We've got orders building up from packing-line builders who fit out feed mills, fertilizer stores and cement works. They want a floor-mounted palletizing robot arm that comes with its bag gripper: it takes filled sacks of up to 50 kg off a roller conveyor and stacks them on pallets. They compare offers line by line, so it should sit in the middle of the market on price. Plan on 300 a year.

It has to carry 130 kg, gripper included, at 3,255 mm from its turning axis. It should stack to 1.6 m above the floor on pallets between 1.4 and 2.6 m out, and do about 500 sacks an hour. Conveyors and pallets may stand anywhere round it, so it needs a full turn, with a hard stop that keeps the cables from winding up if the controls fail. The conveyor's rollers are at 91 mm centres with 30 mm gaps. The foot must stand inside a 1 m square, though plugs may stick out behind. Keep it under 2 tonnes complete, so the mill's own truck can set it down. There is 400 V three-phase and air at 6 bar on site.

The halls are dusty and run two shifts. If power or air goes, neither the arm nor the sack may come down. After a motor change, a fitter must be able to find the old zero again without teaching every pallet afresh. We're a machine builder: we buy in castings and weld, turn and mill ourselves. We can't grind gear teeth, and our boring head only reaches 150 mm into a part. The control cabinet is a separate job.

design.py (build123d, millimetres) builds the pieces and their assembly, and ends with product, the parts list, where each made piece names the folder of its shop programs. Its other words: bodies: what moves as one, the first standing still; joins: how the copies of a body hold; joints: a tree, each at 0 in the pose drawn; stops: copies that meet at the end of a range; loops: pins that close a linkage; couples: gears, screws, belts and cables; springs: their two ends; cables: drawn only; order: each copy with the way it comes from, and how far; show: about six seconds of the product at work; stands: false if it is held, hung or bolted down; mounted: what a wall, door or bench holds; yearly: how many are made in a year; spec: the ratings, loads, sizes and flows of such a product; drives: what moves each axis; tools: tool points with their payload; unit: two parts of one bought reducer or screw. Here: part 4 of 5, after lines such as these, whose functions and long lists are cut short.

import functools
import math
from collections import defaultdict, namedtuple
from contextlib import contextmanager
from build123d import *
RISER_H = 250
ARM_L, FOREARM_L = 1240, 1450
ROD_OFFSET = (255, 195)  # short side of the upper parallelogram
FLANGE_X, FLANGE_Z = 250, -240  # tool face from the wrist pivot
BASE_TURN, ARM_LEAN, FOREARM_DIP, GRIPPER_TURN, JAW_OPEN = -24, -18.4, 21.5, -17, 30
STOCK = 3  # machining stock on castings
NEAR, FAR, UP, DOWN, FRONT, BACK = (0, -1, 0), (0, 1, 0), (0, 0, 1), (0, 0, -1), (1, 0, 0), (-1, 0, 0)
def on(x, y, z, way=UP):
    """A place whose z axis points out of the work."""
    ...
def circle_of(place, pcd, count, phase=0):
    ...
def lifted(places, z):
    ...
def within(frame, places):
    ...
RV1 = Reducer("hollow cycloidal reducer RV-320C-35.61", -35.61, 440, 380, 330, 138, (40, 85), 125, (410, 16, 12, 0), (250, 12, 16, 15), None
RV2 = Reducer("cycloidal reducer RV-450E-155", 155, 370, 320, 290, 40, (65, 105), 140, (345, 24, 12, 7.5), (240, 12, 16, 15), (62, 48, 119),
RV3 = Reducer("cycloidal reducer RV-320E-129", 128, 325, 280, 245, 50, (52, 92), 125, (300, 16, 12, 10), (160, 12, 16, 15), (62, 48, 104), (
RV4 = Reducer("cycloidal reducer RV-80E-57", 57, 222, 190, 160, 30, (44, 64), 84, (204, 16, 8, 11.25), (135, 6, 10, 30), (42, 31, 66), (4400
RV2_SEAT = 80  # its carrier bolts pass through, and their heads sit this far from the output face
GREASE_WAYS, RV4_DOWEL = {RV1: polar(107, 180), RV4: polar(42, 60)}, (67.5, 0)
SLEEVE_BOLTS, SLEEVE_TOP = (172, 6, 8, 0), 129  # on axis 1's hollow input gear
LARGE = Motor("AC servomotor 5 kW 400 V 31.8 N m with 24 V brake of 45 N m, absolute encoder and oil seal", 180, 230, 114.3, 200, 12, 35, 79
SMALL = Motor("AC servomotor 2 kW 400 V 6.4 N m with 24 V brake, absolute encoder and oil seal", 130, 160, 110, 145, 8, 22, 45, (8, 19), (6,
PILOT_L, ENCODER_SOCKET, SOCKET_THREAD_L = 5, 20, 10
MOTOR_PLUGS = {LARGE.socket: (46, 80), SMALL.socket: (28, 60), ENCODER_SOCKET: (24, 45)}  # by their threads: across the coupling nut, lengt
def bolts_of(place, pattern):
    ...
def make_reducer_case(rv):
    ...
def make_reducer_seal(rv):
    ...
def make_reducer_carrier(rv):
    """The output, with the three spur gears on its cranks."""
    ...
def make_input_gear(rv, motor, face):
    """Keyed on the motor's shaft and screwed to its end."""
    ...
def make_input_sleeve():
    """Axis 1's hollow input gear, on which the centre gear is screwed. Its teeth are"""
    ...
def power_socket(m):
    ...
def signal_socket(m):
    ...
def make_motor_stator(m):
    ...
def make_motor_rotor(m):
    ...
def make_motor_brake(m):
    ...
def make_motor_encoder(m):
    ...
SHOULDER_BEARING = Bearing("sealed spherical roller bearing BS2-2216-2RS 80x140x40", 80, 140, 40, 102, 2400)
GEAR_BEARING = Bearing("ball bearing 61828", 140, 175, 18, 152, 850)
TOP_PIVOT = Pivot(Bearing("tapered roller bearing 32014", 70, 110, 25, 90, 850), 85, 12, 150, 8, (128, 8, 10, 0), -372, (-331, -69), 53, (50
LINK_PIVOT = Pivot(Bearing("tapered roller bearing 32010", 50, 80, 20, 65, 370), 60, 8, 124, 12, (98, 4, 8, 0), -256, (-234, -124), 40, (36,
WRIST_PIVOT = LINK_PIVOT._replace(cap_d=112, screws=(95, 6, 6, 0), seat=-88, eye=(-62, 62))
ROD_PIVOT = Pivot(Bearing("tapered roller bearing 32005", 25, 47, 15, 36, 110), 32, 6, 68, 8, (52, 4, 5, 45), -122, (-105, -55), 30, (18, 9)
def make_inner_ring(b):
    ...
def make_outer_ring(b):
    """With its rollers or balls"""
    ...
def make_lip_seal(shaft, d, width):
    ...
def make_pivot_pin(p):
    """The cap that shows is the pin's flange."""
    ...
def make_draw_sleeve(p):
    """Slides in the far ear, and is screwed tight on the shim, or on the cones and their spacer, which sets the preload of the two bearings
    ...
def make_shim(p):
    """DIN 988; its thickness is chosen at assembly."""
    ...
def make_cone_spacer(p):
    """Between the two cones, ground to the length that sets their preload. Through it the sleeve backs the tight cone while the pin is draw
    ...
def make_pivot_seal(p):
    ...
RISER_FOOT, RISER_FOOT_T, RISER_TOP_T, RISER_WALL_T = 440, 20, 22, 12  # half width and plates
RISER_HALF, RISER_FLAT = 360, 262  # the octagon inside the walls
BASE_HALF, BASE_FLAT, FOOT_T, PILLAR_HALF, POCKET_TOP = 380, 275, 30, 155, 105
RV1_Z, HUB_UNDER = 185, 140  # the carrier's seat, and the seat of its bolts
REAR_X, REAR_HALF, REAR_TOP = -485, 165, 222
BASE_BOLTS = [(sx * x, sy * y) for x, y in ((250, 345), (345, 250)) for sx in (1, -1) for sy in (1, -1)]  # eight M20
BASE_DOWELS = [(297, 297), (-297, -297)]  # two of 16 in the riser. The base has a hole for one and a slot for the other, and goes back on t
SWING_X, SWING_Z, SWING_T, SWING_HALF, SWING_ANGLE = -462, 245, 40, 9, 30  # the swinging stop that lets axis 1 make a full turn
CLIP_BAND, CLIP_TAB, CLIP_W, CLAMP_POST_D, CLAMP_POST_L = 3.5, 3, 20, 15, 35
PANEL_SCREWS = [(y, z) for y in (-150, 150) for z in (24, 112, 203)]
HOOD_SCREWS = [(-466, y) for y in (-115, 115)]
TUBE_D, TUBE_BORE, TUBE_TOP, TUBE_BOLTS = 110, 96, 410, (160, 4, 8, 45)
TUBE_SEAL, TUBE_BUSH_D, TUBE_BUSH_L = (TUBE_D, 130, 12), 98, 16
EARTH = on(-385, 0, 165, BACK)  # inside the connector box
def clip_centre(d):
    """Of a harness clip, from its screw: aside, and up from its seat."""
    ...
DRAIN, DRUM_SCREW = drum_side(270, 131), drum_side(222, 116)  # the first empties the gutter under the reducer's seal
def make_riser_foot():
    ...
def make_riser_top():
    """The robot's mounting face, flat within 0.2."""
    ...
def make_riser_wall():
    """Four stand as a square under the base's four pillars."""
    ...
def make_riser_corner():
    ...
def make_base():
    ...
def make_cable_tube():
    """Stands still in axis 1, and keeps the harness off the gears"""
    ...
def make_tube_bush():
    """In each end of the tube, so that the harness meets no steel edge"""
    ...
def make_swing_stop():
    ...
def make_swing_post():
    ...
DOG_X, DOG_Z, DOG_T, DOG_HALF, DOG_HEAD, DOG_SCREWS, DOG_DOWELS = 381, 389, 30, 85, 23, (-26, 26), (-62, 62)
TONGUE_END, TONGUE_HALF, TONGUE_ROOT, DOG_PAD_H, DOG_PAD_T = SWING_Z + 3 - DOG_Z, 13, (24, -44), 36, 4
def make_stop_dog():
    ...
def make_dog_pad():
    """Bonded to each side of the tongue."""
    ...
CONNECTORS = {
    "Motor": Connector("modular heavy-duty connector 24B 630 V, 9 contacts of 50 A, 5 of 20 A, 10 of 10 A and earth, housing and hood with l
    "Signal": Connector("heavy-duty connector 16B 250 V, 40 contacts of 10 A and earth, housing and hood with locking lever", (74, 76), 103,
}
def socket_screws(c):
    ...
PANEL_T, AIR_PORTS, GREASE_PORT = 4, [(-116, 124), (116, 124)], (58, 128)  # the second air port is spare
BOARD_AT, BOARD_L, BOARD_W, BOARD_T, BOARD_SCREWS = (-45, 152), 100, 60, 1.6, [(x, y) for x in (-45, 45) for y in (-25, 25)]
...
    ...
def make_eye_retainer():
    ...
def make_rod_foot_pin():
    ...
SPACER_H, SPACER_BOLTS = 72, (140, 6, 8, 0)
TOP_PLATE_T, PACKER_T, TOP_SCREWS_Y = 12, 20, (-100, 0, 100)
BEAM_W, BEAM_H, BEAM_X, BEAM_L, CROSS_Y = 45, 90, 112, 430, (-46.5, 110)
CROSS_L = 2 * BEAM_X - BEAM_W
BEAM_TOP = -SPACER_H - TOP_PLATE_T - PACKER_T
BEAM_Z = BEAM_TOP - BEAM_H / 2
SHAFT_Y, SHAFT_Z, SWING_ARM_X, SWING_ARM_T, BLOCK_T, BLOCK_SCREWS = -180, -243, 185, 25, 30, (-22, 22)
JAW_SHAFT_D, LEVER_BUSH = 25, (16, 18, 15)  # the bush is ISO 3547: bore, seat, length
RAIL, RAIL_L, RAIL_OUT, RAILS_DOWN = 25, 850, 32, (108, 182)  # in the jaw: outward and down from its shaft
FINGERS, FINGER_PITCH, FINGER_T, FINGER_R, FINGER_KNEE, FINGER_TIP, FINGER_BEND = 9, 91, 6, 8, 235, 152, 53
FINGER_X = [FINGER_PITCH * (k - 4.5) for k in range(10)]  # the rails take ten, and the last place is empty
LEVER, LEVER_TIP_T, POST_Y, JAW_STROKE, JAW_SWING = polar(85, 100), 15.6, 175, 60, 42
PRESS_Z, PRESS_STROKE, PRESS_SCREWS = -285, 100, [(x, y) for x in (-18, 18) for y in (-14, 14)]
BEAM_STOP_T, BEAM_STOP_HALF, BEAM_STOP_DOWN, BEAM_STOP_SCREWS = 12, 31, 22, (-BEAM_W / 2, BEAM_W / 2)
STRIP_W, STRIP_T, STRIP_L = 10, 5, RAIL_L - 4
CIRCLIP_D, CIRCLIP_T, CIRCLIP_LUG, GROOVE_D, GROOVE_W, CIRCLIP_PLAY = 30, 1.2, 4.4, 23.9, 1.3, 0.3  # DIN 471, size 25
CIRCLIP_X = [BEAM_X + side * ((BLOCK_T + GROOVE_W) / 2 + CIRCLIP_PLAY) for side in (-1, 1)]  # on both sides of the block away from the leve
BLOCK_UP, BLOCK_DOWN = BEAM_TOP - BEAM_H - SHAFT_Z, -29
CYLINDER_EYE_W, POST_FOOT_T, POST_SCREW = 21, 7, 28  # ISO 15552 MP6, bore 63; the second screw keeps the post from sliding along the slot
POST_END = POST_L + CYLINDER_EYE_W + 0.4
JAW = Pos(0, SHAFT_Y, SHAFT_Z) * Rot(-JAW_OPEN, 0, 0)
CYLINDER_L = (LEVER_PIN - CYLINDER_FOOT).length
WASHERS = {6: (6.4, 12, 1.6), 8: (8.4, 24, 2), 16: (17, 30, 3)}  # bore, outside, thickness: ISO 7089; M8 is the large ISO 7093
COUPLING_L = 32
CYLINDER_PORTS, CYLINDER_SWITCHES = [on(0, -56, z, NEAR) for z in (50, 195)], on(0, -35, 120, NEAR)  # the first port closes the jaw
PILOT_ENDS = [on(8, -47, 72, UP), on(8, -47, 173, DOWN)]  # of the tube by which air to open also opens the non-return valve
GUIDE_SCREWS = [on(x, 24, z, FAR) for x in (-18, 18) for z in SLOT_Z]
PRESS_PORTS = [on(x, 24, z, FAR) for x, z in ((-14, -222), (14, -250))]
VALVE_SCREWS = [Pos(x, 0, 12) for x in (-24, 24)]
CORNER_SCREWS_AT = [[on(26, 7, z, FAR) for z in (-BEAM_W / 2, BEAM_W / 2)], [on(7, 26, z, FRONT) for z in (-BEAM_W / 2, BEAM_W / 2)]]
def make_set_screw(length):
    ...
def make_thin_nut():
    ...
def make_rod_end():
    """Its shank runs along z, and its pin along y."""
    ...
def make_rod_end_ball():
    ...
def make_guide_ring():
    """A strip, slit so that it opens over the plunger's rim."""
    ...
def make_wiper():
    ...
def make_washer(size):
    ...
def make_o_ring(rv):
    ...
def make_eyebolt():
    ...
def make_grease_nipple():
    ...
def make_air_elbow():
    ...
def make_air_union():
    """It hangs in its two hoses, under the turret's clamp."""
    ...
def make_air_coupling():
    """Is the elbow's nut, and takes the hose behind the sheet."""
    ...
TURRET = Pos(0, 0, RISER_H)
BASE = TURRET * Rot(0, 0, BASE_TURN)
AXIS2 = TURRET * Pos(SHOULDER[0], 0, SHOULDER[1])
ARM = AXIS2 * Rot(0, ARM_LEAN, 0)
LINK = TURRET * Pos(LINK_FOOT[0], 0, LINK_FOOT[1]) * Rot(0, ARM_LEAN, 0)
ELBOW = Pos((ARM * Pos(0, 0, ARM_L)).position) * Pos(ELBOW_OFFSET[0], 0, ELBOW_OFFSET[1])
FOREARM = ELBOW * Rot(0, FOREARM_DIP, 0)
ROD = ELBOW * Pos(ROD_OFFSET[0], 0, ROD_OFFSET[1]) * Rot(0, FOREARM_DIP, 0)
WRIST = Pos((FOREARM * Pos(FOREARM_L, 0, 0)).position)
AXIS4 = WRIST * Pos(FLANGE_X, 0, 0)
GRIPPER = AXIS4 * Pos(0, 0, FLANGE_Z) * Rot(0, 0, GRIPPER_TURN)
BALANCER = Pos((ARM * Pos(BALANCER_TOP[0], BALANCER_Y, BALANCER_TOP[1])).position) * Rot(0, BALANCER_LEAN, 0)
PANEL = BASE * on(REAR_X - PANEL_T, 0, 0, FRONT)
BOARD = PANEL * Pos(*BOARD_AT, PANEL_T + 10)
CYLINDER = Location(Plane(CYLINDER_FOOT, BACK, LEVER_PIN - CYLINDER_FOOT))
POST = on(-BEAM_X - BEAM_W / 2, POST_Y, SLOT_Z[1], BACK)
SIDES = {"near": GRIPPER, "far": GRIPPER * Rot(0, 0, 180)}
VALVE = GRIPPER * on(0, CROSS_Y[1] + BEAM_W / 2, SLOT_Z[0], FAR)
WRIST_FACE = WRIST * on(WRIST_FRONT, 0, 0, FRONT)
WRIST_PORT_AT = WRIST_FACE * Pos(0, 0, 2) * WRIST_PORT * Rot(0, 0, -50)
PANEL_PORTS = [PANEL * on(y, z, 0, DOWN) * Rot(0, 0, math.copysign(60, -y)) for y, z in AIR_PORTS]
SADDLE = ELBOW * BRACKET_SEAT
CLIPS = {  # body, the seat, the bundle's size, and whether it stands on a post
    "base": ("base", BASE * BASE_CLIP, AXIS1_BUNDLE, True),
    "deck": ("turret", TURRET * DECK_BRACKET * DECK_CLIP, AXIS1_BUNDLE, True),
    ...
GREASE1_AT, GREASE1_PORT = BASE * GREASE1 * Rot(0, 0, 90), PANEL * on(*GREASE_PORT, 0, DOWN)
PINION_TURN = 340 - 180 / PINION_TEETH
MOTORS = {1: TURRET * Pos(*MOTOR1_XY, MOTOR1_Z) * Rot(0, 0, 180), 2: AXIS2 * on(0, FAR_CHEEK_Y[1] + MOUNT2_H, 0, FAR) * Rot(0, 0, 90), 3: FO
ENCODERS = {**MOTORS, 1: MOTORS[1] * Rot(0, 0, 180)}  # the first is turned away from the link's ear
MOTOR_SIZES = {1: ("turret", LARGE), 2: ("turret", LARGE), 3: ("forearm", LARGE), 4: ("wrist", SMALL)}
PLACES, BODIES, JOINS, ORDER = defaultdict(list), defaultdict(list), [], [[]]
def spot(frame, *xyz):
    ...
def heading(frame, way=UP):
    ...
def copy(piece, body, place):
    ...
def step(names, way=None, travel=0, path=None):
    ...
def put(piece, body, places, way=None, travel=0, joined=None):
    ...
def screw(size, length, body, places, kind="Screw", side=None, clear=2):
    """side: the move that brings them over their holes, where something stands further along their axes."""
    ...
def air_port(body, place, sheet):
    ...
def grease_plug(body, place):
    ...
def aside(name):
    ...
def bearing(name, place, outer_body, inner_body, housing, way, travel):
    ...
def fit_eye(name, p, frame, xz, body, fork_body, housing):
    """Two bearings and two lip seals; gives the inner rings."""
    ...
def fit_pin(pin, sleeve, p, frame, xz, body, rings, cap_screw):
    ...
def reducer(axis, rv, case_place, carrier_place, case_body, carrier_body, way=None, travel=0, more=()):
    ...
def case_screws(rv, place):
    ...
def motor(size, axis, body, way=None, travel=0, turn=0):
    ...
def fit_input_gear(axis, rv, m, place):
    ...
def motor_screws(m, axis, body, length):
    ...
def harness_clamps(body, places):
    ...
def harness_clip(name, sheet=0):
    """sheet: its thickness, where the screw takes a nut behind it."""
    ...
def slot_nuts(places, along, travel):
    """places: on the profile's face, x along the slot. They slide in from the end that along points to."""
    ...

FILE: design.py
def build_base():
    floor = Rot(0, 0, BASE_TURN)
    put("Riser foot", "base", floor)
    for piece, turn, out in (("Riser wall", 0, RISER_HALF), ("Riser corner", 45, (RISER_HALF + RISER_FLAT) / math.sqrt(2))):
        for k in range(4):
            put(piece, "base", floor * Rot(0, 0, turn + 90 * k) * on(out, 0, RISER_FOOT_T, FRONT), UP, 250, ("Riser foot-1", "weld"))
    put("Riser top", "base", BASE * Pos(0, 0, -RISER_TOP_T), UP, 50)
    JOINS.extend([f"{piece}-{k}", "Riser top-1", "weld"] for piece in ("Riser wall", "Riser corner") for k in range(1, 5))
    for x, y in BASE_DOWELS:
        put("Dowel 16x32", "base", BASE * Pos(x, y, -15), UP, 30, ("Riser top-1", "press"))
    with aside("turret with seal") as turret:
        put("Turret", "turret", TURRET)
        put("Tube seal", "turret", TURRET * on(0, 0, TUBE_SEAL_Z + TUBE_SEAL[2], DOWN), DOWN, 150, ("Turret-1", "press"))
    with aside("base with seal") as base:
        put("Base", "base", BASE)
        put("Tube seal", "base", BASE * Pos(0, 0, RV1_Z - TUBE_SEAL[2]), UP, 200, ("Base-1", "press"))
    with aside("cable tube") as tube:
        put("Cable tube", "base", BASE * Pos(0, 0, HUB_UNDER))
        for z, way in ((HUB_UNDER - 10, DOWN), (TUBE_TOP, UP)):
            put("Tube bush", "base", BASE * on(0, 0, z, way), way, 20, ("Cable tube-1", "press"))
    with aside("deck clip") as deck_clip:
        put("Deck bracket", "turret", TURRET * DECK_BRACKET)
        harness_clip("deck", BRACKET_T)
    with aside("axis 1") as axis1:
        case, gear = TURRET * Pos(0, 0, RV1_Z), TURRET * Rot(0, 0, 160)
        reducer(1, RV1, case, BASE * Pos(0, 0, RV1_Z), "turret", "base", more=[copy("Reducer 1 input gear", "centre gear", gear * Pos(0, 0, RV1_Z))])
        put("Centre gear", "centre gear", gear, UP, 30)
        screw(8, 45, "centre gear", bolts_of(gear * Pos(0, 0, GEAR_Z[1]), SLEEVE_BOLTS))
        JOINS.append([bearing("Gear bearing", TURRET * Pos(0, 0, GEAR_BEARING_Z), "turret", "centre gear", None, UP, 30), "Centre gear-1", "press"])
        step(turret, UP, 150)
        screw(12, 65, "turret", case_screws(RV1, case))
        step(base, DOWN, 200)
        under = BASE * on(0, 0, HUB_UNDER, DOWN)
        screw(16, 70, "base", bolts_of(under, RV1.carrier_bolts))
        step(tube, DOWN, 430)
        screw(8, 20, "base", lifted(bolts_of(under, TUBE_BOLTS), 10))
        put("Grease elbow", "base", GREASE1_AT, DOWN, 20)
        step(deck_clip, UP, 30)  # the harness is drawn through the tube now, while the base's underside is open
        screw(6, 12, "turret", [TURRET * DECK_BRACKET * Pos(*xy, BRACKET_T) for xy in DECK_BRACKET_SCREWS])
        harness_clip("base")
    step(axis1, UP, 50)
    for x, y in BASE_BOLTS:
        screw(20, 50, "base", [BASE * Pos(x, y, FOOT_T - 2)], side=Vector(heading(BASE, (x, y, 0))) * 300)
    screw(10, 12, "base", [BASE * DRAIN])
    screw(6, 10, "base", [BASE * DRUM_SCREW])
    step([copy("Swing stop", "swing stop", BASE * Pos(SWING_X, 0, SWING_Z + 0.2))], path=[[0, 0, 50], [round(200 * v, 3) for v in heading(BASE, BACK)]])
    put("Swing post", "base", BASE * Pos(SWING_X, 0, SWING_Z), UP, 75)
    screw(12, 100, "base", [BASE * Pos(SWING_X, 0, SWING_Z + SWING_T + 5)])
    dog = TURRET * DOG
    with aside("stop dog") as stop_dog:
        put("Stop dog", "turret", dog)
        for side, way in ((-1, BACK), (1, FRONT)):
            pad = dog * on(side * TONGUE_HALF, TONGUE_END + DOG_PAD_H / 2, DOG_T / 2, way) * Rot(0, 0, 90)
            put("Dog pad", "turret", pad, heading(pad), 20, ("Stop dog-1", "glue"))
    put("Hard dowel 20x60", "turret", [dog * Pos(y, 0, -DOG_T) for y in DOG_DOWELS], FRONT, 35, ("Turret-1", "press"))
    step(stop_dog, FRONT, 35)
    screw(16, 60, "turret", [dog * Pos(y, 0, DOG_T) for y in DOG_SCREWS])
    with aside("motor 1") as motor1:
        motor("Large", 1, "turret", turn=PINION_TURN - 180)
        pinion = TURRET * Pos(*MOTOR1_XY) * Rot(0, 0, PINION_TURN)
        put("Pinion", "rotor 1", pinion, DOWN, 90)
        put("Pinion washer", "rotor 1", pinion * on(0, 0, PINION_Z - 0.5, DOWN), DOWN, 30)
        screw(10, 25, "rotor 1", [pinion * on(0, 0, PINION_Z - 5.5, DOWN)])
    step(motor1, UP, 650)
    motor_screws(LARGE, 1, "turret", 35)
    grease_plug("turret", TURRET * VENT1)
    for place in EYEBOLTS:
        put("Eyebolt", "turret", TURRET * place, heading(TURRET * place), 35)


def build_shoulder():
    case = AXIS2 * on(0, RV2_Y, 0, FAR)
    carrier = ARM * on(0, RV2_Y, 0, FAR)
    with aside("reducer 2") as reducer2:
        reducer(2, RV2, case, carrier, "turret", "lower arm")
    step(reducer2, path=[[0, -40, 0], [0, 0, 700]])
    screw(12, 60, "turret", case_screws(RV2, case), side=(0, 0, 800), clear=90)
    with aside("lower arm") as arm:
        put("Lower arm", "lower arm", ARM)
        bearing("Shoulder bearing", ARM * on(0, ARM_NEAR + BEARING_SUNK, 0, FAR), "lower arm", "turret", "Lower arm-1", NEAR, 50)
        rear, front = within(ARM, PADS)
        put("Pad plate", "lower arm", front, heading(front), 20)
        for pad in (rear, front * Pos(0, 0, PAD_PLATE_T)):
            put("Stop pad", "lower arm", pad, heading(pad), 20)
            put("Pad sleeve", "lower arm", [pad * Pos(0, s) for s in PAD_SCREWS], heading(pad), 40)
            screw(8, 30, "lower arm", [pad * Pos(0, s, 16) for s in PAD_SCREWS])
        for place in within(ARM, REAR_SCREWS):
            screw(6, 10, "lower arm", [place])
    step(arm, path=[[0, -8, 0], [0, 0, 700]])
    screw(16, 110, "lower arm", bolts_of(carrier * Pos(0, 0, RV2_SEAT), RV2.carrier_bolts))
    stub = AXIS2 * on(0, RING_FLOOR, 0, NEAR)
    put("Shoulder pin", "turret", stub, NEAR, 230)
    screw(12, 30, "turret", bolts_of(stub * Pos(0, 0, 9), STUB_BOLTS))
    mount = AXIS2 * on(0, FAR_CHEEK_Y[1], 0, FAR)
    put("Shoulder motor mount", "turret", mount, FAR, 80)
    screw(10, 35, "turret", bolts_of(mount * Pos(0, 0, 18), MOUNT2_BOLTS))
    put("Grease nipple", "turret", mount * GREASE2, FAR, 12)
    grease_plug("turret", mount * VENT2)
    with aside("motor 2") as motor2:
        motor("Large", 2, "turret")
        fit_input_gear(2, RV2, LARGE, case * Rot(0, 0, 90))
    step(motor2, FAR, 130)
    motor_screws(LARGE, 2, "turret", 35)
    put("Zero mark", "turret", TURRET * ZERO_MARK, heading(ZERO_MARK), 20)
    screw(4, 8, "turret", [TURRET * ZERO_MARK * Pos(0, z, 3) for z in ZERO_MARK_SCREWS])


def build_linkage():
    case = ELBOW * on(0, RV3_Y, 0, NEAR)
    with aside("elbow") as elbow:
        put("Elbow housing", "elbow", ELBOW)
        top = fit_eye("Top pivot", TOP_PIVOT, ELBOW, TOP_XZ, "elbow", "lower arm", "Elbow housing-1")
        put("Grease nipple", "elbow", ELBOW * GREASE3, heading(GREASE3), 12)
        put("Set screw M8x10", "elbow", ELBOW * PIVOT_PLUG * Pos(0, 0, -0.5), heading(PIVOT_PLUG), 14)
    step(elbow, heading(ARM), 300)
    fit_pin("Top pivot pin", "Top pivot sleeve", TOP_PIVOT, ARM, (0, ARM_L), "lower arm", top, 25)
    with aside("rear link") as link:
        put("Rear link", "rear link", LINK)
        foot, head = (fit_eye("Link", LINK_PIVOT, LINK, (0, z), "rear link", body, "Rear link-1") for z, body in ((0, "turret"), (ARM_L, "elbow")))
    step(link, BACK, 300)
    fit_pin("Link pin", "Link sleeve", LINK_PIVOT, TURRET, LINK_FOOT, "turret", foot, 16)
    fit_pin("Link pin", "Link sleeve", LINK_PIVOT, ELBOW, TAIL_XZ, "elbow", head, 16)
    with aside("reducer 3") as reducer3:
        reducer(3, RV3, case, FOREARM * on(0, RV3_Y, 0, NEAR), "elbow", "forearm")
    step(reducer3, FAR, 250)
    screw(12, 70, "elbow", case_screws(RV3, case))
    with aside("forearm") as forearm:
        put("Forearm", "forearm", FOREARM)
        wrist_rings = fit_eye("Link", WRIST_PIVOT, FOREARM, (FOREARM_L, 0), "forearm", "wrist", "Forearm-1")
    step(forearm, FAR, 200)
    hub = lifted(within(FOREARM, HUB_BOLTS), -STOCK)
    put("Washer M16", "forearm", hub, FAR, 280)
    screw(16, 65, "forearm", lifted(hub, WASHERS[16][2]))
    put("Elbow motor mount", "forearm", FOREARM * LEDGE, FAR, 200)
    screw(10, 35, "forearm", bolts_of(FOREARM * LEDGE * Pos(0, 0, MOUNT3_T - 11), MOUNT3_BOLTS))
    grease_plug("forearm", FOREARM * LEDGE * VENT3)
    with aside("motor 3") as motor3:
        motor("Large", 3, "forearm")
        fit_input_gear(3, RV3, LARGE, FOREARM * on(0, RV3_Y, 0, NEAR) * Rot(0, 0, -90))
    step(motor3, FAR, 430)
    motor_screws(LARGE, 3, "forearm", 35)
    case = AXIS4 * Pos(0, 0, RV4_Z)
    with aside("motor 4") as motor4:
        put("Wrist motor mount", "wrist", AXIS4)
        put("Grease nipple", "wrist", AXIS4 * GREASE4, UP, 12)
        motor("Small", 4, "wrist", UP, 60)
        motor_screws(SMALL, 4, "wrist", 25)
        fit_input_gear(4, RV4, SMALL, case)
    with aside("reducer 4") as reducer4:
        reducer(4, RV4, case, case * Rot(0, 0, GRIPPER_TURN), "wrist", "gripper")
    with aside("tool flange") as flange:
        put("Tool flange", "gripper", GRIPPER)
        put("Diamond pin", "gripper", GRIPPER * Pos(*RV4_DOWEL, FLANGE_T), UP, 20, ("Tool flange-1", "press"))  # its flats face the pilot and the rim
        put("Dowel 10x24", "gripper", GRIPPER * Pos(*TOOL_DOWEL, -12), DOWN, 20, ("Tool flange-1", "press"))
        grease_plug("gripper", GRIPPER * VENT4)
    with aside("wrist") as wrist:
        put("Wrist housing", "wrist", WRIST)
        step(motor4, DOWN, 270)
        screw(6, 16, "wrist", bolts_of(AXIS4 * on(0, 0, MOUNT4_Z[0] + 7, DOWN), MOUNT4_BOLTS))
        step(reducer4, DOWN, 80)
        screw(8, 35, "wrist", case_screws(RV4, case))
        step(flange, DOWN, 20)
        screw(10, 30, "gripper", bolts_of(GRIPPER * on(0, 0, 12, DOWN), RV4.carrier_bolts))
        put("Wrist cover", "wrist", WRIST_FACE, FRONT, 20)
        put("Wrist bracket", "wrist", WRIST_FACE * Pos(0, 0, 2), FRONT, 20)
        screw(6, 16, "wrist", [WRIST_FACE * Pos(y, z, 2 + BRACKET_T) for y, z in WRIST_COVER_SCREWS[:2]])
        screw(6, 12, "wrist", [WRIST_FACE * Pos(y, z, 2) for y, z in WRIST_COVER_SCREWS[2:]])
        air_port("wrist", WRIST_PORT_AT, BRACKET_T)
    step(wrist, FRONT, 300)
    fit_pin("Wrist pin", "Link sleeve", WRIST_PIVOT, WRIST, (0, 0), "wrist", wrist_rings, 16)
    with aside("upper rod") as rod:
        put("Upper rod", "upper rod", ROD)
        rear, front = (fit_eye("Rod", ROD_PIVOT, ROD, (x, 0), "upper rod", body, "Upper rod-1") for x, body in ((0, "elbow"), (FOREARM_L, "wrist")))
    step(rod, heading(ROD), 200)
    fit_pin("Rod pin", "Rod sleeve", ROD_PIVOT, ELBOW, ROD_OFFSET, "elbow", rear, 10)
    fit_pin("Rod pin", "Rod sleeve", ROD_PIVOT, WRIST, ROD_OFFSET, "wrist", front, 10)


def build_balancer():
    along, down = heading(BALANCER), heading(BALANCER, DOWN)
    with aside("balancer head") as head:
        put("Balancer eye", "can", BALANCER * on(0, EYE_W / 2, 0, NEAR))
        put("Eye bush", "can", BALANCER * on(0, BUSHES["Eye bush"][2] / 2, 0, NEAR), NEAR, 70, ("Balancer eye-1", "press"))
        put("Balancer head", "can", BALANCER * Pos(0, 0, HEAD_Z - HEAD_T), down, 20)
        screw(12, 40, "can", [BALANCER * on(x, 0, HEAD_Z - HEAD_T, DOWN) for x in EYE_SCREWS])
    with aside("plunger") as plunger:
        put("Plunger", "plunger", BALANCER * Pos(0, 0, PLUNGER_Z))
        put("Guide ring", "plunger", BALANCER * Pos(0, 0, PLUNGER_Z + RING_Z + 0.1), along, 20, ("Plunger-1", "snap"))
        put("Spring guide", "plunger", BALANCER * Pos(0, 0, PLUNGER_Z + PLUNGER_BOSS), down, 30, ("Plunger-1", "press"))
    with aside("rod end") as rod_end:
        pin = BALANCER * Pos(0, 0, -BALANCER_L)
        step([copy("Rod end", "plunger", pin), copy("Rod end ball", "turret", pin)])
        put("Thin nut M24x2", "plunger", BALANCER * Pos(0, 0, PLUNGER_Z - ROD_L - ROD_NUT_T), along, 52)
    with aside("balancer") as balancer:
        put("Can floor", "can", BALANCER * Pos(0, 0, CAN_END))
        put("Can", "can", BALANCER * Pos(0, 0, CAN_END + 10), along, 60, ("Can floor-1", "weld"))
        put("Can flange", "can", BALANCER * Pos(0, 0, HEAD_Z - 2 * HEAD_T), along, 30, ("Can-1", "weld"))
        put("Guide bush", "can", BALANCER * Pos(0, 0, CAN_END + WIPER[2]), down, 60, ("Can floor-1", "press"))
        put("Wiper", "can", BALANCER * on(0, 0, CAN_END + WIPER[2], DOWN), down, 20, ("Can floor-1", "press"))
        put("Balancer rod", "plunger", BALANCER * Pos(0, 0, PLUNGER_Z), down, 380)
        step(rod_end, down, 45)
        for name, s in SPRINGS.items():
            put(name, "can", BALANCER * Pos(0, 0, CAN_END + FLOOR_T + s.seat - SPRING_STOCK), along, 430)
        step(plunger, along, 250)  # under a press, which holds the springs down until the head is on and the jack screws have taken over
        screw(20, 50, "plunger", [BALANCER * Pos(0, 0, PLUNGER_Z + PLUNGER_T)])
        step(head, along, 40)
        screw(12, 40, "can", [BALANCER * Pos(x, y, HEAD_Z) for x, y in CORNER_SCREWS])
    seat = ARM * BALANCER_SEAT
    put("Eye pin", "lower arm", seat, NEAR, 50)
    put("Thrust washer", "lower arm", seat * Pos(0, 0, COLLAR_T), NEAR, 75)
    ORDER[-1].append({"put": balancer, "turn": {"at": spot(BALANCER), "axis": list(NEAR), "angle": 12}, "from": list(NEAR), "travel": 250})  # hung on its pin, and swung back into the fork
    put("Thrust washer", "lower arm", seat * on(0, 0, EYE_PIN_L + 0.2, DOWN), NEAR, 10)
    put("Eye retainer", "lower arm", seat * Pos(0, 0, EYE_PIN_L), NEAR, 30)
    screw(20, 120, "lower arm", [seat * Pos(0, 0, EYE_PIN_L - 15)])
    put("Rod foot pin", "turret", TURRET * on(ROD_FOOT[0], CHEEK_Y[0], ROD_FOOT[1], NEAR) * Rot(0, 0, 90 - ROD_LOCK_TILT), NEAR, 150)
    lock = TURRET * ROD_PIN_LOCK * Pos(0, 0, 41.85)
    put("Set screw M8x40", "turret", lock, heading(lock), 45)
    screw(12, 16, "can", [BALANCER * Pos(x, 0, HEAD_Z) for x in JACK_HOLES], side=(0, -300, 0), clear=14)  # the jack screws come out, and these close their holes


def fit_harness():
    for axis, (body, m) in MOTOR_SIZES.items():
        for thread, socket in ((m.socket, MOTORS[axis] * power_socket(m)), (ENCODER_SOCKET, ENCODERS[axis] * signal_socket(m))):
            through_window = [[0, -90, 0], [-400, 0, 0]] if (axis, thread) == (1, m.socket) else None  # behind the near rear cover
            step([copy(f"Round plug M{thread}", body, socket)], heading(socket), 25, through_window)
    put("Air union", "turret", TURRET * AIR_UNION, NEAR, 60)
    harness_clamps("turret", within(TURRET, TURRET_CLAMPS))
    put("Clamp liner", "rear link", lifted(within(LINK, LINK_CLAMPS), LINK_PIVOT.eye[0] - LINK_PARTING + LINK_WEB / 2), NEAR, 30, ("Rear link-1", "glue"))
    harness_clamps("rear link", within(LINK, LINK_CLAMPS))
    put("Tie plate", "turret", TURRET * TIE_PLATE, NEAR, 20)
    screw(6, 12, "turret", [TURRET * TIE_PLATE * Pos(x, 0, 3) for x in TIE_SCREWS])
    guard = LINK * on(LINK_MID, LINK_PIVOT.eye[0], 0, NEAR)
    put("Harness guard", "rear link", guard, NEAR, 50)
    screw(6, 12, "rear link", clamp_screws([guard * Pos(0, z, GUARD_T) for z in GUARD_SCREWS]))
    put("Harness bracket", "elbow", SADDLE * Rot(0, 0, 90), heading(SADDLE), 20)
    screw(8, 12, "elbow", [SADDLE * Pos(x, y, BRACKET_T) for x, y in BRACKET_SCREWS])
    for name in ("saddle", "motor 3", "forearm in", "forearm out", "wrist", "loop start"):
        harness_clip(name, BRACKET_T * (name in ("saddle", "loop start")))
    tie = copy("Saddle tie", "elbow", SADDLE * on(SADDLE_X, *SADDLE_TOP, NEAR))
    ORDER[-1].append({"put": [tie], "in_place": "tied"})
    JOINS.append([tie, "Harness bracket-1", "tie"])
    covers = [TURRET * on(TURRET_BACK + 0.5, y, COVER_Z, BACK) for y in COVERS]
    put("Rear cover", "turret", covers, BACK, 20)
    screw(6, 10, "turret", [c * Pos(y, z, 2) for c in covers for y, z in COVER_SCREWS])
    inward, outward = heading(PANEL), heading(PANEL, DOWN)
    put("Washer M6", "base", BASE * EARTH, outward, 120)
    screw(6, 12, "base", [BASE * EARTH * Pos(0, 0, WASHERS[6][2])])
    with aside("panel") as panel:
        put("Connector panel", "base", PANEL)
        for name, c in CONNECTORS.items():
            put(f"{name} socket", "base", PANEL * on(*c.at, 0, DOWN), outward, 25)
            screw(4, 8, "base", [PANEL * on(*c.at, 0, DOWN) * Pos(y, z, 4) for y, z in socket_screws(c)])
        for port in PANEL_PORTS:
            air_port("base", port, PANEL_T)
        put("Grease union", "base", GREASE1_PORT, outward, 20)
        put("Grease coupling", "base", GREASE1_PORT * on(0, 0, -PANEL_T, DOWN), inward, 15)
        put("Grease nipple", "base", GREASE1_PORT * Pos(0, 0, 12), outward, 12)
        put("Standoff", "base", [BOARD * Pos(x, y, -10) for x, y in BOARD_SCREWS], inward, 10)
        put("Battery board", "base", BOARD, inward, 20)
        screw(3, 6, "base", [BOARD * Pos(x, y, BOARD_T) for x, y in BOARD_SCREWS])
        put("Battery socket", "base", PANEL * on(*BATTERY_SOCKET, 0, DOWN), outward, 15)
        put("Battery", "base", PANEL * on(*BATTERY_AT, 0, DOWN), outward, 20)
        screw(4, 8, "base", [PANEL * on(BATTERY_AT[0] + x, BATTERY_AT[1], -3, DOWN) for x in BATTERY_SCREWS])
    step(panel, outward, 60)
    screw(6, 12, "base", [PANEL * on(y, z, 0, DOWN) for y, z in PANEL_SCREWS])
    for name, c in CONNECTORS.items():
        put(f"{name} plug", "base", PANEL * on(*c.at, 0, DOWN), outward, 30)
    put("Hood", "base", BASE * Pos(REAR_X, 0, REAR_TOP) * Rot(0, 0, -90), outward, 200)
    screw(6, 12, "base", [BASE * Pos(x, y, REAR_TOP + HOOD_T) for x, y in HOOD_SCREWS])

def build_jaw(side, frame):
    """Shaft, bearing blocks, arms, rails and fingers."""
    body, jaw, along = f"{side} jaw", frame * JAW, heading(frame, FRONT)
    ends = {-1: heading(frame, BACK), 1: along}
    circlips = [jaw * on(x - CIRCLIP_T / 2, 0, 0, FRONT) for x in CIRCLIP_X]
    with aside(f"{side} jaw") as group:
        shaft = put("Jaw shaft", body, jaw * on(0, 0, 0, FRONT))
        for sign, way in ends.items():
            place = frame * on(sign * BEAM_X - BLOCK_T / 2, SHAFT_Y, SHAFT_Z, FRONT)
            if sign > 0:
                put("Jaw circlip", body, circlips[0], way, 120, (shaft, "snap"))
            put("Jaw bush", "gripper", place, way, 120)
            put("Bearing block", "gripper", place, way, 120, (f"Jaw bush-{len(PLACES['Jaw bush'])}", "press"))
            if sign > 0:
                put("Jaw circlip", body, circlips[1], way, 120, (shaft, "snap"))
            arm = put("Swing arm" if sign > 0 else "Lever arm", body, jaw * on(sign * SWING_ARM_X - SWING_ARM_T / 2, 0, 0, FRONT), way, 40)
            if sign < 0:
                put("Lever bush", body, jaw * on(-SWING_ARM_X - LEVER_BUSH[2] / 2, *LEVER, FRONT), way, 30, (arm, "press"))
            put("Dowel 8x40", body, jaw * on(sign * SWING_ARM_X, -20, 0, FAR), heading(jaw, FAR), 50, (arm, "press"))
        for down in RAILS_DOWN:
            rail = jaw * on(0, -RAIL_OUT - RAIL / 2, -down, FRONT)
            put("Finger rail", body, rail, heading(jaw, FAR), 40)
            put("Nut strip", body, rail * Pos(RAIL / 2 - 2 - STRIP_T / 2, 0, 0), along, RAIL_L + 10)
            screw(5, 45, body, [jaw * on(x, -RAIL_OUT - RAIL - 20, -down, NEAR) for x in (-SWING_ARM_X, SWING_ARM_X)])
        fingers = [jaw * Location(Plane((x, -RAIL_OUT, 0), DOWN, FAR)) for x in (FINGER_X[:FINGERS] if side == "near" else FINGER_X[-FINGERS:])]
        put("Finger", body, fingers, heading(jaw, FAR), 20)
        screw(5, 14, body, [f * Pos(v, 0, FINGER_T) for f in fingers for v in RAILS_DOWN], "Button screw")
    return group


def build_gripper():
    jaws = {side: build_jaw(side, frame) for side, frame in SIDES.items()}
    up, down, across = heading(GRIPPER), heading(GRIPPER, DOWN), Rot(0, 0, 90)
    inner, under = BEAM_X - BEAM_W / 2, BEAM_TOP - BEAM_H
    top_screws = {sx: [GRIPPER * Pos(sx * BEAM_X, y, -SPACER_H) * across for y in TOP_SCREWS_Y] for sx in (-1, 1)}
    posts = {-1: GRIPPER * POST, 1: SIDES["far"] * POST}
    beams, cross_screws = {}, [[], []]
    for sx in (-1, 1):
        corners = [GRIPPER * Pos(sx * inner, y + sy * BEAM_W / 2, BEAM_Z) * Rot(0, 0, turn) for y, sy, turn in zip(CROSS_Y, (-1, 1), (-90, 0) if sx < 0 else (180, 90))]
        legs = [sorted((within(c, leg) for leg in CORNER_SCREWS_AT), key=lambda leg: abs(Vector(heading(leg[0])).dot(Vector(heading(GRIPPER, FAR))))) for c in corners]
        blocks = [GRIPPER * on(sx * BEAM_X, sy * SHAFT_Y + y, under, DOWN) * across for sy in (-1, 1) for y in BLOCK_SCREWS]
        with aside(f"beam {sx:+}") as beams[sx]:
            put("Beam", "gripper", GRIPPER * on(sx * BEAM_X, 0, BEAM_Z, NEAR))
            slot_nuts(lifted(legs[0][0] + legs[1][0], -7) + lifted(top_screws[sx], BEAM_TOP + SPACER_H) + blocks + [posts[sx], posts[sx] * Pos(POST_SCREW, 0, 0)], FAR, BEAM_L + 20)
            for sy, frame in zip((1, -1), SIDES.values()):
                end = frame * on(sy * sx * BEAM_X, -BEAM_L / 2, BEAM_Z, NEAR)
                put("Beam stop", "gripper", end, heading(end), 20)
                screw(12, 30, "gripper", [end * Pos(0, y, BEAM_STOP_T) for y in BEAM_STOP_SCREWS])
            for corner, (on_beam, on_cross), screws in zip(corners, legs, cross_screws):
                put("Corner bracket", "gripper", corner, heading(on_beam[0]), 20)
                screw(8, 20, "gripper", on_beam)
                screws += on_cross
            put("Packer", "gripper", GRIPPER * Pos(sx * BEAM_X, 0, BEAM_TOP), up, 20)
    with aside("press") as press:
        put("Cross beam", "gripper", GRIPPER * on(0, CROSS_Y[0], BEAM_Z, FRONT))
        slot_nuts(lifted(within(GRIPPER, GUIDE_SCREWS), -48) + lifted(cross_screws[0], -7), FRONT, CROSS_L + 20)
        step([copy("Press cylinder", "gripper", GRIPPER), copy("Press ram", "press plate", GRIPPER)], heading(GRIPPER, FAR), 40)
        screw(8, 60, "gripper", within(GRIPPER, GUIDE_SCREWS))
    with aside("valves") as valves:
        put("Cross beam", "gripper", GRIPPER * on(0, CROSS_Y[1], BEAM_Z, FRONT))
        slot_nuts(lifted(within(VALVE, VALVE_SCREWS), -12) + lifted(cross_screws[1], -7), FRONT, CROSS_L + 20)
        put("Valve", "gripper", VALVE, heading(VALVE), 20)
        screw(8, 25, "gripper", within(VALVE, VALVE_SCREWS))
    with aside("top plate") as top_plate:
        put("Top plate", "gripper", GRIPPER * Pos(0, 0, BEAM_TOP + PACKER_T))
        put("Dowel 10x24", "gripper", GRIPPER * Pos(*TOOL_DOWEL, BEAM_TOP + PACKER_T), up, 20, ("Top plate-1", "press"))
    with aside("gripper") as gripper:
        step(beams[-1])
        for group in (press, valves, beams[1]):
            step(group, heading(GRIPPER, FRONT), 60)
        for screws in cross_screws:
            screw(8, 20, "gripper", screws)
        for side, frame in SIDES.items():
            step(jaws[side], down, 150)
            screw(8, 80, "gripper", [frame * on(x, SHAFT_Y + y, SHAFT_Z + BLOCK_DOWN + 10, DOWN) for x in (-BEAM_X, BEAM_X) for y in BLOCK_SCREWS])
        for side, frame in SIDES.items():
            cylinder, post = frame * CYLINDER, frame * POST
            with aside(f"{side} cylinder") as group:
                step([copy("Jaw cylinder", f"{side} cylinder", cylinder), copy("Jaw cylinder rod", f"{side} piston", cylinder)])
                put("Cylinder post", "gripper", post, heading(post, DOWN), 25)
            step(group, up, 150)
            put("Large washer", "gripper", post * Pos(0, 0, POST_END), heading(post), 10)
            screw(8, 75, "gripper", [post * Pos(0, 0, POST_END + WASHERS[8][2])])
            screw(8, 20, "gripper", [post * Pos(POST_SCREW, 0, POST_FOOT_T)])
            pin = cylinder * on(0, 0, CYLINDER_L, FRONT)
            put("Washer M16", f"{side} piston", pin * Pos(0, 0, 16), heading(pin), 10)
            put("Shoulder screw", f"{side} piston", pin * Pos(0, 0, 16 + WASHERS[16][2]), heading(pin), 60)
            put("Lock nut M12", f"{side} piston", pin * on(0, 0, -16, DOWN), heading(pin, DOWN), 19)
        put("Press plate", "press plate", GRIPPER * Pos(0, 0, PRESS_Z - 10), down, 30)
        screw(8, 20, "press plate", [GRIPPER * on(x, y, PRESS_Z - 10, DOWN) for x, y in PRESS_SCREWS], "Button screw")
        step(top_plate, up, 20)
        for screws in top_screws.values():
            screw(8, 45, "gripper", screws)
    put("Spacer", "gripper", GRIPPER, down, 20)
    screw(10, 60, "gripper", bolts_of(GRIPPER * on(0, 0, 27 - SPACER_H, DOWN), TOOL_BOLTS))
    step(gripper, down, 40)  # it goes on and comes off whole, on the spacer's pilot and dowel
    for place in bolts_of(GRIPPER * Pos(0, 0, 12 - SPACER_H), SPACER_BOLTS):
        screw(8, 25, "gripper", [place], side=Vector(heading(place, FRONT)) * 300)
    harness_clip("loop end")


for stage in (build_base, build_shoulder, build_linkage, build_balancer, fit_harness, build_gripper):
    stage()


def copies(piece, shape):
    return [place * shape for place in PLACES[piece]]


# ---------------------------------------------------------------- cables and hoses
# The cabinet (400 V three-phase, 10 kVA) is left out. Its two-channel stop circuit takes the power off all amplifiers and brakes.
# Motor plug: amplifiers 1 to 3 (400 V, 14 A, 42 A peak; 4 x 4 mm2) on its nine 50 A contacts and 4 (6 A, 18 A peak; 4 x 1.5 mm2) on three of 20 A, to their motors,
#   each cable with an earth core and a pair (eight contacts of 10 A) from the safety board to that motor's brake (24 V, 1 A). Its earth pin has a lead to a stud in the base.
# Signal plug: four absolute encoders (5 V, 0.15 A each, serial; 20 contacts with their screens) to their amplifiers; the gripper's line (24 V, 0.5 A; 13 contacts)
#   from the I/O board to two valves, the pressure switch and six reed switches.
# Battery (3.6 V, under 1 mA) through its socket to the battery board, and from there with each encoder's cable.
# Air (6 bar) from the panel to the valves; a push-in union inside the wrist joins the white hose to the red one
DARK, SLEEVE, WHITE_HOSE, RED_HOSE = "black rubber", "#66686a plastic", "white plastic", "#c0281e plastic"


def run(body, frame, *stations):
    """Stations (x, y, z, direction) on one body."""
    return [(body, Vector(spot(frame, *s[:3])), Vector(heading(frame, s[3]))) for s in stations]


def leaving(body, place):
    return run(body, place, (0, 0, 0, UP))


def entering(body, place):
    return run(body, place, (0, 0, 0, DOWN))


def clipped(name, way):
    """Through one of the clips, along or against its y."""
    body, seat, d, on_post = CLIPS[name]
    aside, up = clip_centre(d)
    return run(body, seat, (aside, 0, up + CLAMP_POST_L * on_post, way))


def beside(stations, r, angle):
    """The same run, at r from the middle of its bundle."""
    last = stations[0][2]
    out, across = [], Plane((0, 0, 0), z_dir=last).x_dir.rotate(Axis((0, 0, 0), last), angle)
    for body, point, way in stations:
        across, last = (across - (last + way) * (across.dot(way) / (1 + last.dot(way)))).normalized(), way
        out.append((body, point + across * r, way))
    return out


def cable(d, finish, stations):
    return {"d": d, "finish": finish, "through": [[body, [round(v, 1) for v in point], [round(v, 3) for v in way]] for body, point, way in stations]}


TIES = [(-44, -272, 1115, (0.25, -0.25, 1)), (-2, -292, 1215, (0.55, -0.05, 1))]  # round the harness, above the rear link's clamp
THROUGH_AXIS_1 = run("base", BASE, (-300, 0, 76, FRONT)) + clipped("base", FAR) + run("base", BASE, (-98, 0, 68, FRONT), (0, 0, 168, UP)) + run("turret", TURRET, (0, 0, TUBE_TOP, UP)) + clipped("deck", NEAR)
LINK_FOOT_RUN = (run("turret", TURRET, (HARNESS_X, -294, 655, (0, -0.06, 1)), (-280, -301, 770, (-0.25, 0, 1)), (-342, -301, 868, (-1, 0, 1)))
                 + run("rear link", LINK, (-66, -284, 140, (-0.1, 0.3, 1)), (LINK_MID, -256, 236, (0, 0.15, 1))))
UP_THE_ARM = (run("turret", TURRET, (-62, -46, 546, (-1, -0.75, 0)), (-205, -165, 458, (-0.8, -0.8, -0.3)), (-268, -262, 480, (-0.2, -0.8, 0.8)), (HARNESS_X, -288, 578, UP)) + LINK_FOOT_RUN
              + run("rear link", LINK, (LINK_MID, -252, 300, UP), (LINK_MID, -252, 1005, UP), *TIES)
              + run("elbow", SADDLE, (-8, -288, 5, (0.45, 0.15, 1)), (36, -262, 95, (0.25, 0.05, 1)), (SADDLE_X, SADDLE_TOP[0], SADDLE_TOP[1] + BUNDLE_D / 2, FAR), (SADDLE_X, -127, 146, (0, 1, -1))) + clipped("saddle", NEAR)
              + run("elbow", SADDLE, (75, -40, -25, (0.5, 1, -0.6))) + run("elbow", ELBOW, (-340, 110, -150, (0.6, 0.6, -0.5)), (-215, 200, -160, (0.6, 0.3, 0.7))) + clipped("motor 3", FAR))
ROUND_MOTOR_3 = (run("forearm", FOREARM, (-150, 222, 75, (0.6, 0, 0.8))) + clipped("forearm in", NEAR)
                 + run("forearm", FOREARM, (104, 186, 58, (0.25, -0.8, -0.7)), (116, 132, 18, (0.12, -1, -0.3)), (186, 68, 10, (1, -0.15, 0.1))))
ALONG_FOREARM = (run("forearm", FOREARM, (290, 50, 8, (1, 0, -0.25)), (480, 68, -20, FRONT), (800, 30, -20, (1, -0.15, 0)), (1070, 8, 0, (1, 0.1, 0)), (1180, 56, 0, (1, 0.9, 0))) + clipped("forearm out", FAR)
                 + run("wrist", WRIST, (-10, 205, 45, (1, 0.1, 0))) + clipped("wrist", FAR))
LOOP_TOP = run("wrist", WRIST, (640, 120, 425, FRONT), (820, 120, 200, DOWN), (750, 120, -30, (-0.5, 0, -1)), (640, 120, -195, (-0.6, 0, -1))) + run("gripper", GRIPPER, (215, 150, -46, (-1, -0.2, -0.3))) + clipped("loop end", FAR)
LOOP_START = clipped("loop start", NEAR) + run("wrist", WRIST, (470, 85, 310, (0.5, 0.3, 1)))
TO_VALVE = run("gripper", GRIPPER, (-30, 185, -62, (-0.5, 1, -0.4)), (-25, 250, -118, (0.5, 0, -1)))


def from_socket(name, place):
    return leaving("base", PANEL * Pos(*CONNECTORS[name].at, 16) * Pos(place, 0))


def harness():
    axis1 = lambda r, angle: beside(THROUGH_AXIS_1, r, angle)
    arm = lambda r, angle: beside(UP_THE_ARM, r, angle)
    forearm = lambda angle: beside(ROUND_MOTOR_3 + ALONG_FOREARM, 10, angle)
    plug = lambda body, socket, thread: entering(body, socket * Pos(0, 0, MOTOR_PLUGS[thread][1]))
    power = {axis: plug(body, MOTORS[axis] * power_socket(m), m.socket) for axis, (body, m) in MOTOR_SIZES.items()}
    signal = {axis: plug(body, ENCODERS[axis] * signal_socket(m), ENCODER_SOCKET) for axis, (body, m) in MOTOR_SIZES.items()}
    to_motor_2 = lambda z: run("turret", TURRET, (-52, 52, z, (-0.7, 1, 0.3)), (-96, 170, z + 20, FAR), (-110, 300, z + 55, (0, 1, 0.4)))
    past_motor_4 = run("wrist", WRIST, (212, 95, 62, (0, -1, 0.2)), (194, 10, 86, NEAR), (FLANGE_X, -62, 88, FRONT))
    loop = lambda angle: beside(LOOP_TOP + TO_VALVE, 7, angle)
    valve = lambda x, y, z, way: run("gripper", VALVE, (x, y, z, way))
    return [
        cable(14, DARK, from_socket("Motor", -39) + axis1(8.2, 0) + run("turret", TURRET, (-50, -96, 557, (-0.4, -1, 0.2)), (-161, -174, 571, (-1, 0.3, 0))) + power[1]),
        cable(14, DARK, from_socket("Motor", -13) + axis1(8.2, 120) + to_motor_2(545) + power[2]),
        cable(14, DARK, from_socket("Motor", 13) + axis1(8.2, 240) + arm(11, 0) + run("forearm", FOREARM, (-268, 310, -2, (-1, 0, 0.3)), (-336, 232, 24, (0.1, -1, 0))) + power[3]),
        cable(10, DARK, from_socket("Motor", 39) + axis1(14, 180) + arm(12, 68) + forearm(0) + run("wrist", WRIST, (188, 174, 48, (1, 0.7, -0.7)), (222, 181, 33, (1, -0.3, -0.4)), (240, 169, 27, (0.8, -1, -0.3))) + power[4]),
        cable(8, DARK, from_socket("Signal", -28) + axis1(13, 300) + run("turret", TURRET, (-58, 61, 579, (-1, 0.8, 0.9)), (-177, 233, 646, (-1, -0.2, 0.3))) + signal[1]),
        cable(8, DARK, from_socket("Signal", -14) + axis1(18, 144) + to_motor_2(565) + run("turret", TURRET, (-60, 445, 652, (0.8, 0.8, 0.1))) + signal[2]),
        cable(8, DARK, from_socket("Signal", 0) + axis1(18, 216) + arm(13, 118) + run("forearm", FOREARM, (-158, 232, -35, (0.2, 0.4, 1))) + signal[3]),
        cable(8, DARK, from_socket("Signal", 14) + axis1(18, 264) + arm(13, 162) + forearm(90) + run("wrist", WRIST, (214, 144, 68, (1, -0.4, 0.4))) + signal[4]),
        cable(8, DARK, from_socket("Signal", 28) + axis1(18, 336) + arm(13, 296) + forearm(180) + run("wrist", WRIST, (250, 150, 52, (1, -0.1, 0.2)), (330, 120, 66, (1, -0.6, 0.1))) + LOOP_START + loop(0) + valve(15, 24, 46, DOWN)),
        cable(12, WHITE_HOSE, run("base", PANEL_PORTS[0], (0, 0, -PANEL_T - COUPLING_L, DOWN)) + run("base", BASE, (-385, -80, 100, (1, 0.7, -0.35))) + axis1(15.2, 60)
              + arm(12, 228)[:1] + run("turret", TURRET, (-215, -150, 445, (-1, -1, -0.2))) + entering("turret", TURRET * AIR_UNION * on(0, UNION_LEG, 0, FAR))),
        cable(12, WHITE_HOSE, leaving("turret", TURRET * AIR_UNION * Pos(0, 0, UNION_LEG)) + arm(12, 228)[3:] + forearm(270) + past_motor_4),
        cable(12, RED_HOSE, past_motor_4[-1:] + run("wrist", WRIST, (330, -66, 103, FRONT)) + entering("wrist", WRIST_PORT_AT * on(0, 26, 25, FAR))),
        cable(12, DARK, run("wrist", WRIST_PORT_AT, (0, 0, -BRACKET_T - COUPLING_L, DOWN)) + run("wrist", WRIST, (500, 70, 100, (0.3, 0.3, 1)), (535, 105, 340, (0.35, 0.1, 1))) + loop(180) + valve(0, 2, 12, DOWN)),
        cable(46, SLEEVE, LINK_FOOT_RUN),
        cable(LOOP_D, DARK, LOOP_START + LOOP_TOP),
        cable(12, WHITE_HOSE, run("base", GREASE1_PORT, (0, 0, -PANEL_T - COUPLING_L, DOWN)) + run("base", BASE, (-385, 58, 96, FRONT), (-280, 56, 96, FRONT)) + entering("base", GREASE1_AT * on(0, 26, 25, FAR))),
    ]


def ties():
    rings = [circle_of(LINK * Location(Plane(tie[:3], z_dir=tie[3])), BUNDLE_D + 2, 6) for tie in TIES]
    return [cable(4, "black plastic", [s for place in ring + ring[:1] for s in run("rear link", place, (0, 0, 0, FAR))]) for ring in rings]


def panel_wiring():
    return [cable(4, DARK, run("base", PANEL, (BATTERY_AT[0] - 20, BATTERY_AT[1], -20, DOWN), (41, BATTERY_AT[1], -42, BACK), (*BATTERY_SOCKET, -12, UP))),
            cable(4, DARK, run("base", PANEL, (*BATTERY_SOCKET, 9, UP), (8, 169, 42, (-1, -0.5, 0))) + entering("base", BOARD * Pos(*BATTERY_PLUG, BOARD_T))),
            cable(5, "#9aa820 plastic", leaving("base", PANEL * Pos(*CONNECTORS["Motor"].at, 16) * Pos(0, 12)) + run("base", BASE * EARTH, (-14, 38, 22, (0.4, -1, -0.5)), (0, 6, 3, NEAR))),
            *(cable(4, DARK, leaving("base", BOARD * Pos(x, ENCODER_PLUG_Y, BOARD_T)) + run("base", PANEL, (10 + x / 2, 104, 62, (1, -0.4, 0))) + entering("base", PANEL * Pos(*CONNECTORS["Signal"].at, 16) * Pos(x, 10))) for x in ENCODER_PLUGS)]


def floor_cables():
    def lead(c, d, y, z):
        way = run("base", BASE, (-680, c.at[0] - 70, 56, NEAR), (-560, y + 80, 48, (1, -0.35, 0)), (-300, y + 8, z, (1, -0.1, 0)), (0, y, z, FRONT), (300, y, z, FRONT), (560, y + 20, -90, (1, 0.1, -1)), (800, y + 40, d / 2 - RISER_H, FRONT))
        return cable(d, "dark grey rubber", leaving("base", PANEL * on(*c.at, -114, DOWN)) + way)

    hose = leaving("base", PANEL_PORTS[0] * on(0, 26, 25, FAR)) + run("base", BASE, (-515, -150, -130, (0, -0.25, -1)), (-520, -300, 6 - RISER_H, NEAR), (-500, -620, 6 - RISER_H, NEAR))
    return [lead(CONNECTORS["Motor"], 22, -342, 66), lead(CONNECTORS["Signal"], 20, -319, 70), cable(12, RED_HOSE, hose)]


def gripper_hoses():
    """Two hoses to each cylinder, one lead to its two reed switches, and the pilot tube of its non-return valve."""
    hoses = []
    for way, (side, frame) in zip((-1, 1), SIDES.items()):
        for k, port in enumerate(CYLINDER_PORTS):
            over = run("gripper", GRIPPER, (way * 120, 150 - 10 * k, -56, (way, -0.3, 0)))
            hoses.append(cable(8, DARK, leaving("gripper", VALVE * on(way * (8 + 14 * k), -12, 6, NEAR)) + over + entering(f"{side} cylinder", frame * CYLINDER * port)))
        over = run("gripper", GRIPPER, (way * 120, 160, -58, (way, -0.3, 0)))
        hoses.append(cable(4, "grey plastic", leaving("gripper", VALVE * on(way * 33, -12, 6, NEAR)) + over + entering(f"{side} cylinder", frame * CYLINDER * CYLINDER_SWITCHES)))
        first, last = (frame * CYLINDER * end for end in PILOT_ENDS)
        hoses.append(cable(4, DARK, leaving(f"{side} cylinder", first) + entering(f"{side} cylinder", last)))
    hoses.append(cable(4, "grey plastic", leaving("gripper", VALVE * on(30, 66, 6, FAR)) + entering("gripper", GRIPPER * on(30, 24, -236, FAR))))
    return hoses + [cable(6, DARK, leaving("gripper", VALVE * on(port.position.X, 66, 6, FAR)) + entering("gripper", GRIPPER * port)) for port in PRESS_PORTS]


CABLES = harness() + ties() + panel_wiring() + floor_cables() + gripper_hoses()

if __name__ == "__main__":
    assembly = Compound(children=[
        *copies("Riser foot", make_riser_foot()),  # Riser foot
        *copies("Riser wall", make_riser_wall()),  # Riser wall
        *copies("Riser corner", make_riser_corner()),  # Riser corner
        *copies("Riser top", make_riser_top()),  # Riser top
        *copies("Turret", make_turret()),  # Turret
        *copies("Tube seal", make_lip_seal(*TUBE_SEAL)),  # Tube seal
        *copies("Base", make_base()),  # Base
        *copies("Reducer 1 input gear", make_input_sleeve()),  # Reducer 1 input gear
        *copies("Reducer 1 case", make_reducer_case(RV1)),  # Reducer 1 case
        *copies("Reducer 1 carrier", make_reducer_carrier(RV1)),  # Reducer 1 carrier
        *copies("Reducer 1 seal", make_reducer_seal(RV1)),  # Reducer 1 seal
        *copies("O-ring 1", make_o_ring(RV1)),  # O-ring 1
        *copies("Centre gear", make_centre_gear()),  # Centre gear
        *copies("Gear bearing outer ring", make_outer_ring(GEAR_BEARING)),  # Gear bearing outer ring
        *copies("Gear bearing inner ring", make_inner_ring(GEAR_BEARING)),  # Gear bearing inner ring
        *copies("Cable tube", make_cable_tube()),  # Cable tube
        *copies("Grease elbow", make_air_elbow()),  # Grease elbow
        *copies("Tube bush", make_tube_bush()),  # Tube bush
        *copies("Deck bracket", make_deck_bracket()),  # Deck bracket
        *copies("Zero mark", make_zero_mark()),  # Zero mark
        *copies("Swing stop", make_swing_stop()),  # Swing stop
        *copies("Swing post", make_swing_post()),  # Swing post
        *copies("Stop dog", make_stop_dog()),  # Stop dog
        *copies("Dog pad", make_dog_pad()),  # Dog pad
        *copies("Large motor stator", make_motor_stator(LARGE)),  # Large motor stator
        *copies("Large motor brake", make_motor_brake(LARGE)),  # Large motor brake
        *copies("Large motor encoder", make_motor_encoder(LARGE)),  # Large motor encoder
        *copies("Large motor rotor", make_motor_rotor(LARGE)),  # Large motor rotor
        *copies("Pinion", make_pinion()),  # Pinion
        *copies("Pinion washer", make_pinion_washer()),  # Pinion washer
        *copies("Grease nipple", make_grease_nipple()),  # Grease nipple
        *copies("Eyebolt", make_eyebolt()),  # Eyebolt
        *copies("Reducer 2 case", make_reducer_case(RV2)),  # Reducer 2 case
        *copies("Reducer 2 carrier", make_reducer_carrier(RV2)),  # Reducer 2 carrier
        *copies("Reducer 2 seal", make_reducer_seal(RV2)),  # Reducer 2 seal
        *copies("O-ring 2", make_o_ring(RV2)),  # O-ring 2
        *copies("Lower arm", make_lower_arm()),  # Lower arm
        *copies("Shoulder bearing outer ring", make_outer_ring(SHOULDER_BEARING)),  # Shoulder bearing outer ring
        *copies("Shoulder bearing inner ring", make_inner_ring(SHOULDER_BEARING)),  # Shoulder bearing inner ring
        *copies("Stop pad", make_stop_pad()),  # Stop pad
        *copies("Pad plate", make_pad_plate()),  # Pad plate
        *copies("Pad sleeve", make_pad_sleeve()),  # Pad sleeve
        *copies("Shoulder pin", make_shoulder_pin()),  # Shoulder pin
        *copies("Shoulder motor mount", make_shoulder_motor_mount()),  # Shoulder motor mount
        *copies("Reducer 2 input gear", make_input_gear(RV2, LARGE, FAR_CHEEK_Y[1] + MOUNT2_H - RV2_Y)),  # Reducer 2 input gear
        *copies("Elbow housing", make_elbow_housing()),  # Elbow housing
        *copies("Top pivot bearing outer ring", make_outer_ring(TOP_PIVOT.bearing)),  # Top pivot bearing outer ring
        *copies("Top pivot bearing inner ring", make_inner_ring(TOP_PIVOT.bearing)),  # Top pivot bearing inner ring
        *copies("Top pivot seal", make_pivot_seal(TOP_PIVOT)),  # Top pivot seal
        *copies("Top pivot pin", make_pivot_pin(TOP_PIVOT)),  # Top pivot pin
        *copies("Top pivot shim", make_shim(TOP_PIVOT)),  # Top pivot shim
        *copies("Top pivot sleeve", make_draw_sleeve(TOP_PIVOT)),  # Top pivot sleeve
        *copies("Rear link", make_rear_link()),  # Rear link
        *copies("Link bearing outer ring", make_outer_ring(LINK_PIVOT.bearing)),  # Link bearing outer ring
        *copies("Link bearing inner ring", make_inner_ring(LINK_PIVOT.bearing)),  # Link bearing inner ring
        *copies("Link seal", make_pivot_seal(LINK_PIVOT)),  # Link seal
        *copies("Link pin", make_pivot_pin(LINK_PIVOT)),  # Link pin
        *copies("Link shim", make_shim(LINK_PIVOT)),  # Link shim
        *copies("Link sleeve", make_draw_sleeve(LINK_PIVOT)),  # Link sleeve

        *copies("Reducer 3 case", make_reducer_case(RV3)),  # Reducer 3 case
        *copies("Reducer 3 carrier", make_reducer_carrier(RV3)),  # Reducer 3 carrier
        *copies("Reducer 3 seal", make_reducer_seal(RV3)),  # Reducer 3 seal
        *copies("O-ring 3", make_o_ring(RV3)),  # O-ring 3
        *copies("Forearm", make_forearm()),  # Forearm
        *copies("Washer M16", make_washer(16)),  # Washer M16
        *copies("Elbow motor mount", make_elbow_motor_mount()),  # Elbow motor mount
        *copies("Reducer 3 input gear", make_input_gear(RV3, LARGE, RV3_Y - LEDGE_Y - MOUNT3_T)),  # Reducer 3 input gear
        *copies("Wrist motor mount", make_wrist_motor_mount()),  # Wrist motor mount
        *copies("Small motor stator", make_motor_stator(SMALL)),  # Small motor stator
        *copies("Small motor brake", make_motor_brake(SMALL)),  # Small motor brake
        *copies("Small motor encoder", make_motor_encoder(SMALL)),  # Small motor encoder
        *copies("Small motor rotor", make_motor_rotor(SMALL)),  # Small motor rotor
        *copies("Reducer 4 input gear", make_input_gear(RV4, SMALL, MOTOR4_Z - RV4_Z)),  # Reducer 4 input gear
        *copies("Reducer 4 case", make_reducer_case(RV4)),  # Reducer 4 case
        *copies("Reducer 4 carrier", make_reducer_carrier(RV4)),  # Reducer 4 carrier
        *copies("Reducer 4 seal", make_reducer_seal(RV4)),  # Reducer 4 seal
        *copies("O-ring 4", make_o_ring(RV4)),  # O-ring 4
        *copies("Wrist housing", make_wrist_housing()),  # Wrist housing
        *copies("Tool flange", make_tool_flange()),  # Tool flange
        *copies("Wrist cover", make_wrist_cover()),  # Wrist cover
        *copies("Wrist bracket", make_wrist_bracket()),  # Wrist bracket
        *copies("Air elbow", make_air_elbow()),  # Air elbow
        *copies("Air union", make_air_union()),  # Air union
        *copies("Air coupling", make_air_coupling()),  # Air coupling
        *copies("Wrist pin", make_pivot_pin(WRIST_PIVOT)),  # Wrist pin
        *copies("Upper rod", make_upper_rod()),  # Upper rod
        *copies("Rod bearing outer ring", make_outer_ring(ROD_PIVOT.bearing)),  # Rod bearing outer ring
        *copies("Rod bearing inner ring", make_inner_ring(ROD_PIVOT.bearing)),  # Rod bearing inner ring
        *copies("Rod seal", make_pivot_seal(ROD_PIVOT)),  # Rod seal
        *copies("Rod pin", make_pivot_pin(ROD_PIVOT)),  # Rod pin
        *copies("Rod spacer", make_cone_spacer(ROD_PIVOT)),  # Rod spacer
        *copies("Rod sleeve", make_draw_sleeve(ROD_PIVOT)),  # Rod sleeve
        *copies("Balancer eye", make_balancer_eye()),  # Balancer eye
        *copies("Eye bush", make_bush("Eye bush")),  # Eye bush
        *copies("Balancer head", make_balancer_head()),  # Balancer head
        *copies("Can floor", make_can_floor()),  # Can floor
        *copies("Can", make_can()),  # Can
        *copies("Can flange", make_can_flange()),  # Can flange
        *copies("Guide bush", make_bush("Guide bush")),  # Guide bush
        *copies("Wiper", make_wiper()),  # Wiper
        *copies("Balancer rod", make_balancer_rod()),  # Balancer rod
        *copies("Rod end", make_rod_end()),  # Rod end
        *copies("Rod end ball", make_rod_end_ball()),  # Rod end ball
        *copies("Thin nut M24x2", make_thin_nut()),  # Thin nut M24x2
        *copies("Outer spring", make_spring(OUTER)),  # Outer spring
        *copies("Inner spring", make_spring(INNER)),  # Inner spring
        *copies("Plunger", make_plunger()),  # Plunger
        *copies("Guide ring", make_guide_ring()),  # Guide ring
        *copies("Spring guide", make_spring_guide()),  # Spring guide
        *copies("Thrust washer", make_thrust_washer()),  # Thrust washer
        *copies("Eye pin", make_eye_pin()),  # Eye pin
        *copies("Eye retainer", make_eye_retainer()),  # Eye retainer
        *copies("Rod foot pin", make_rod_foot_pin()),  # Rod foot pin
        *copies("Set screw M8x10", make_set_screw(10)),  # Set screw M8x10
        *copies("Set screw M8x40", make_set_screw(40)),  # Set screw M8x40
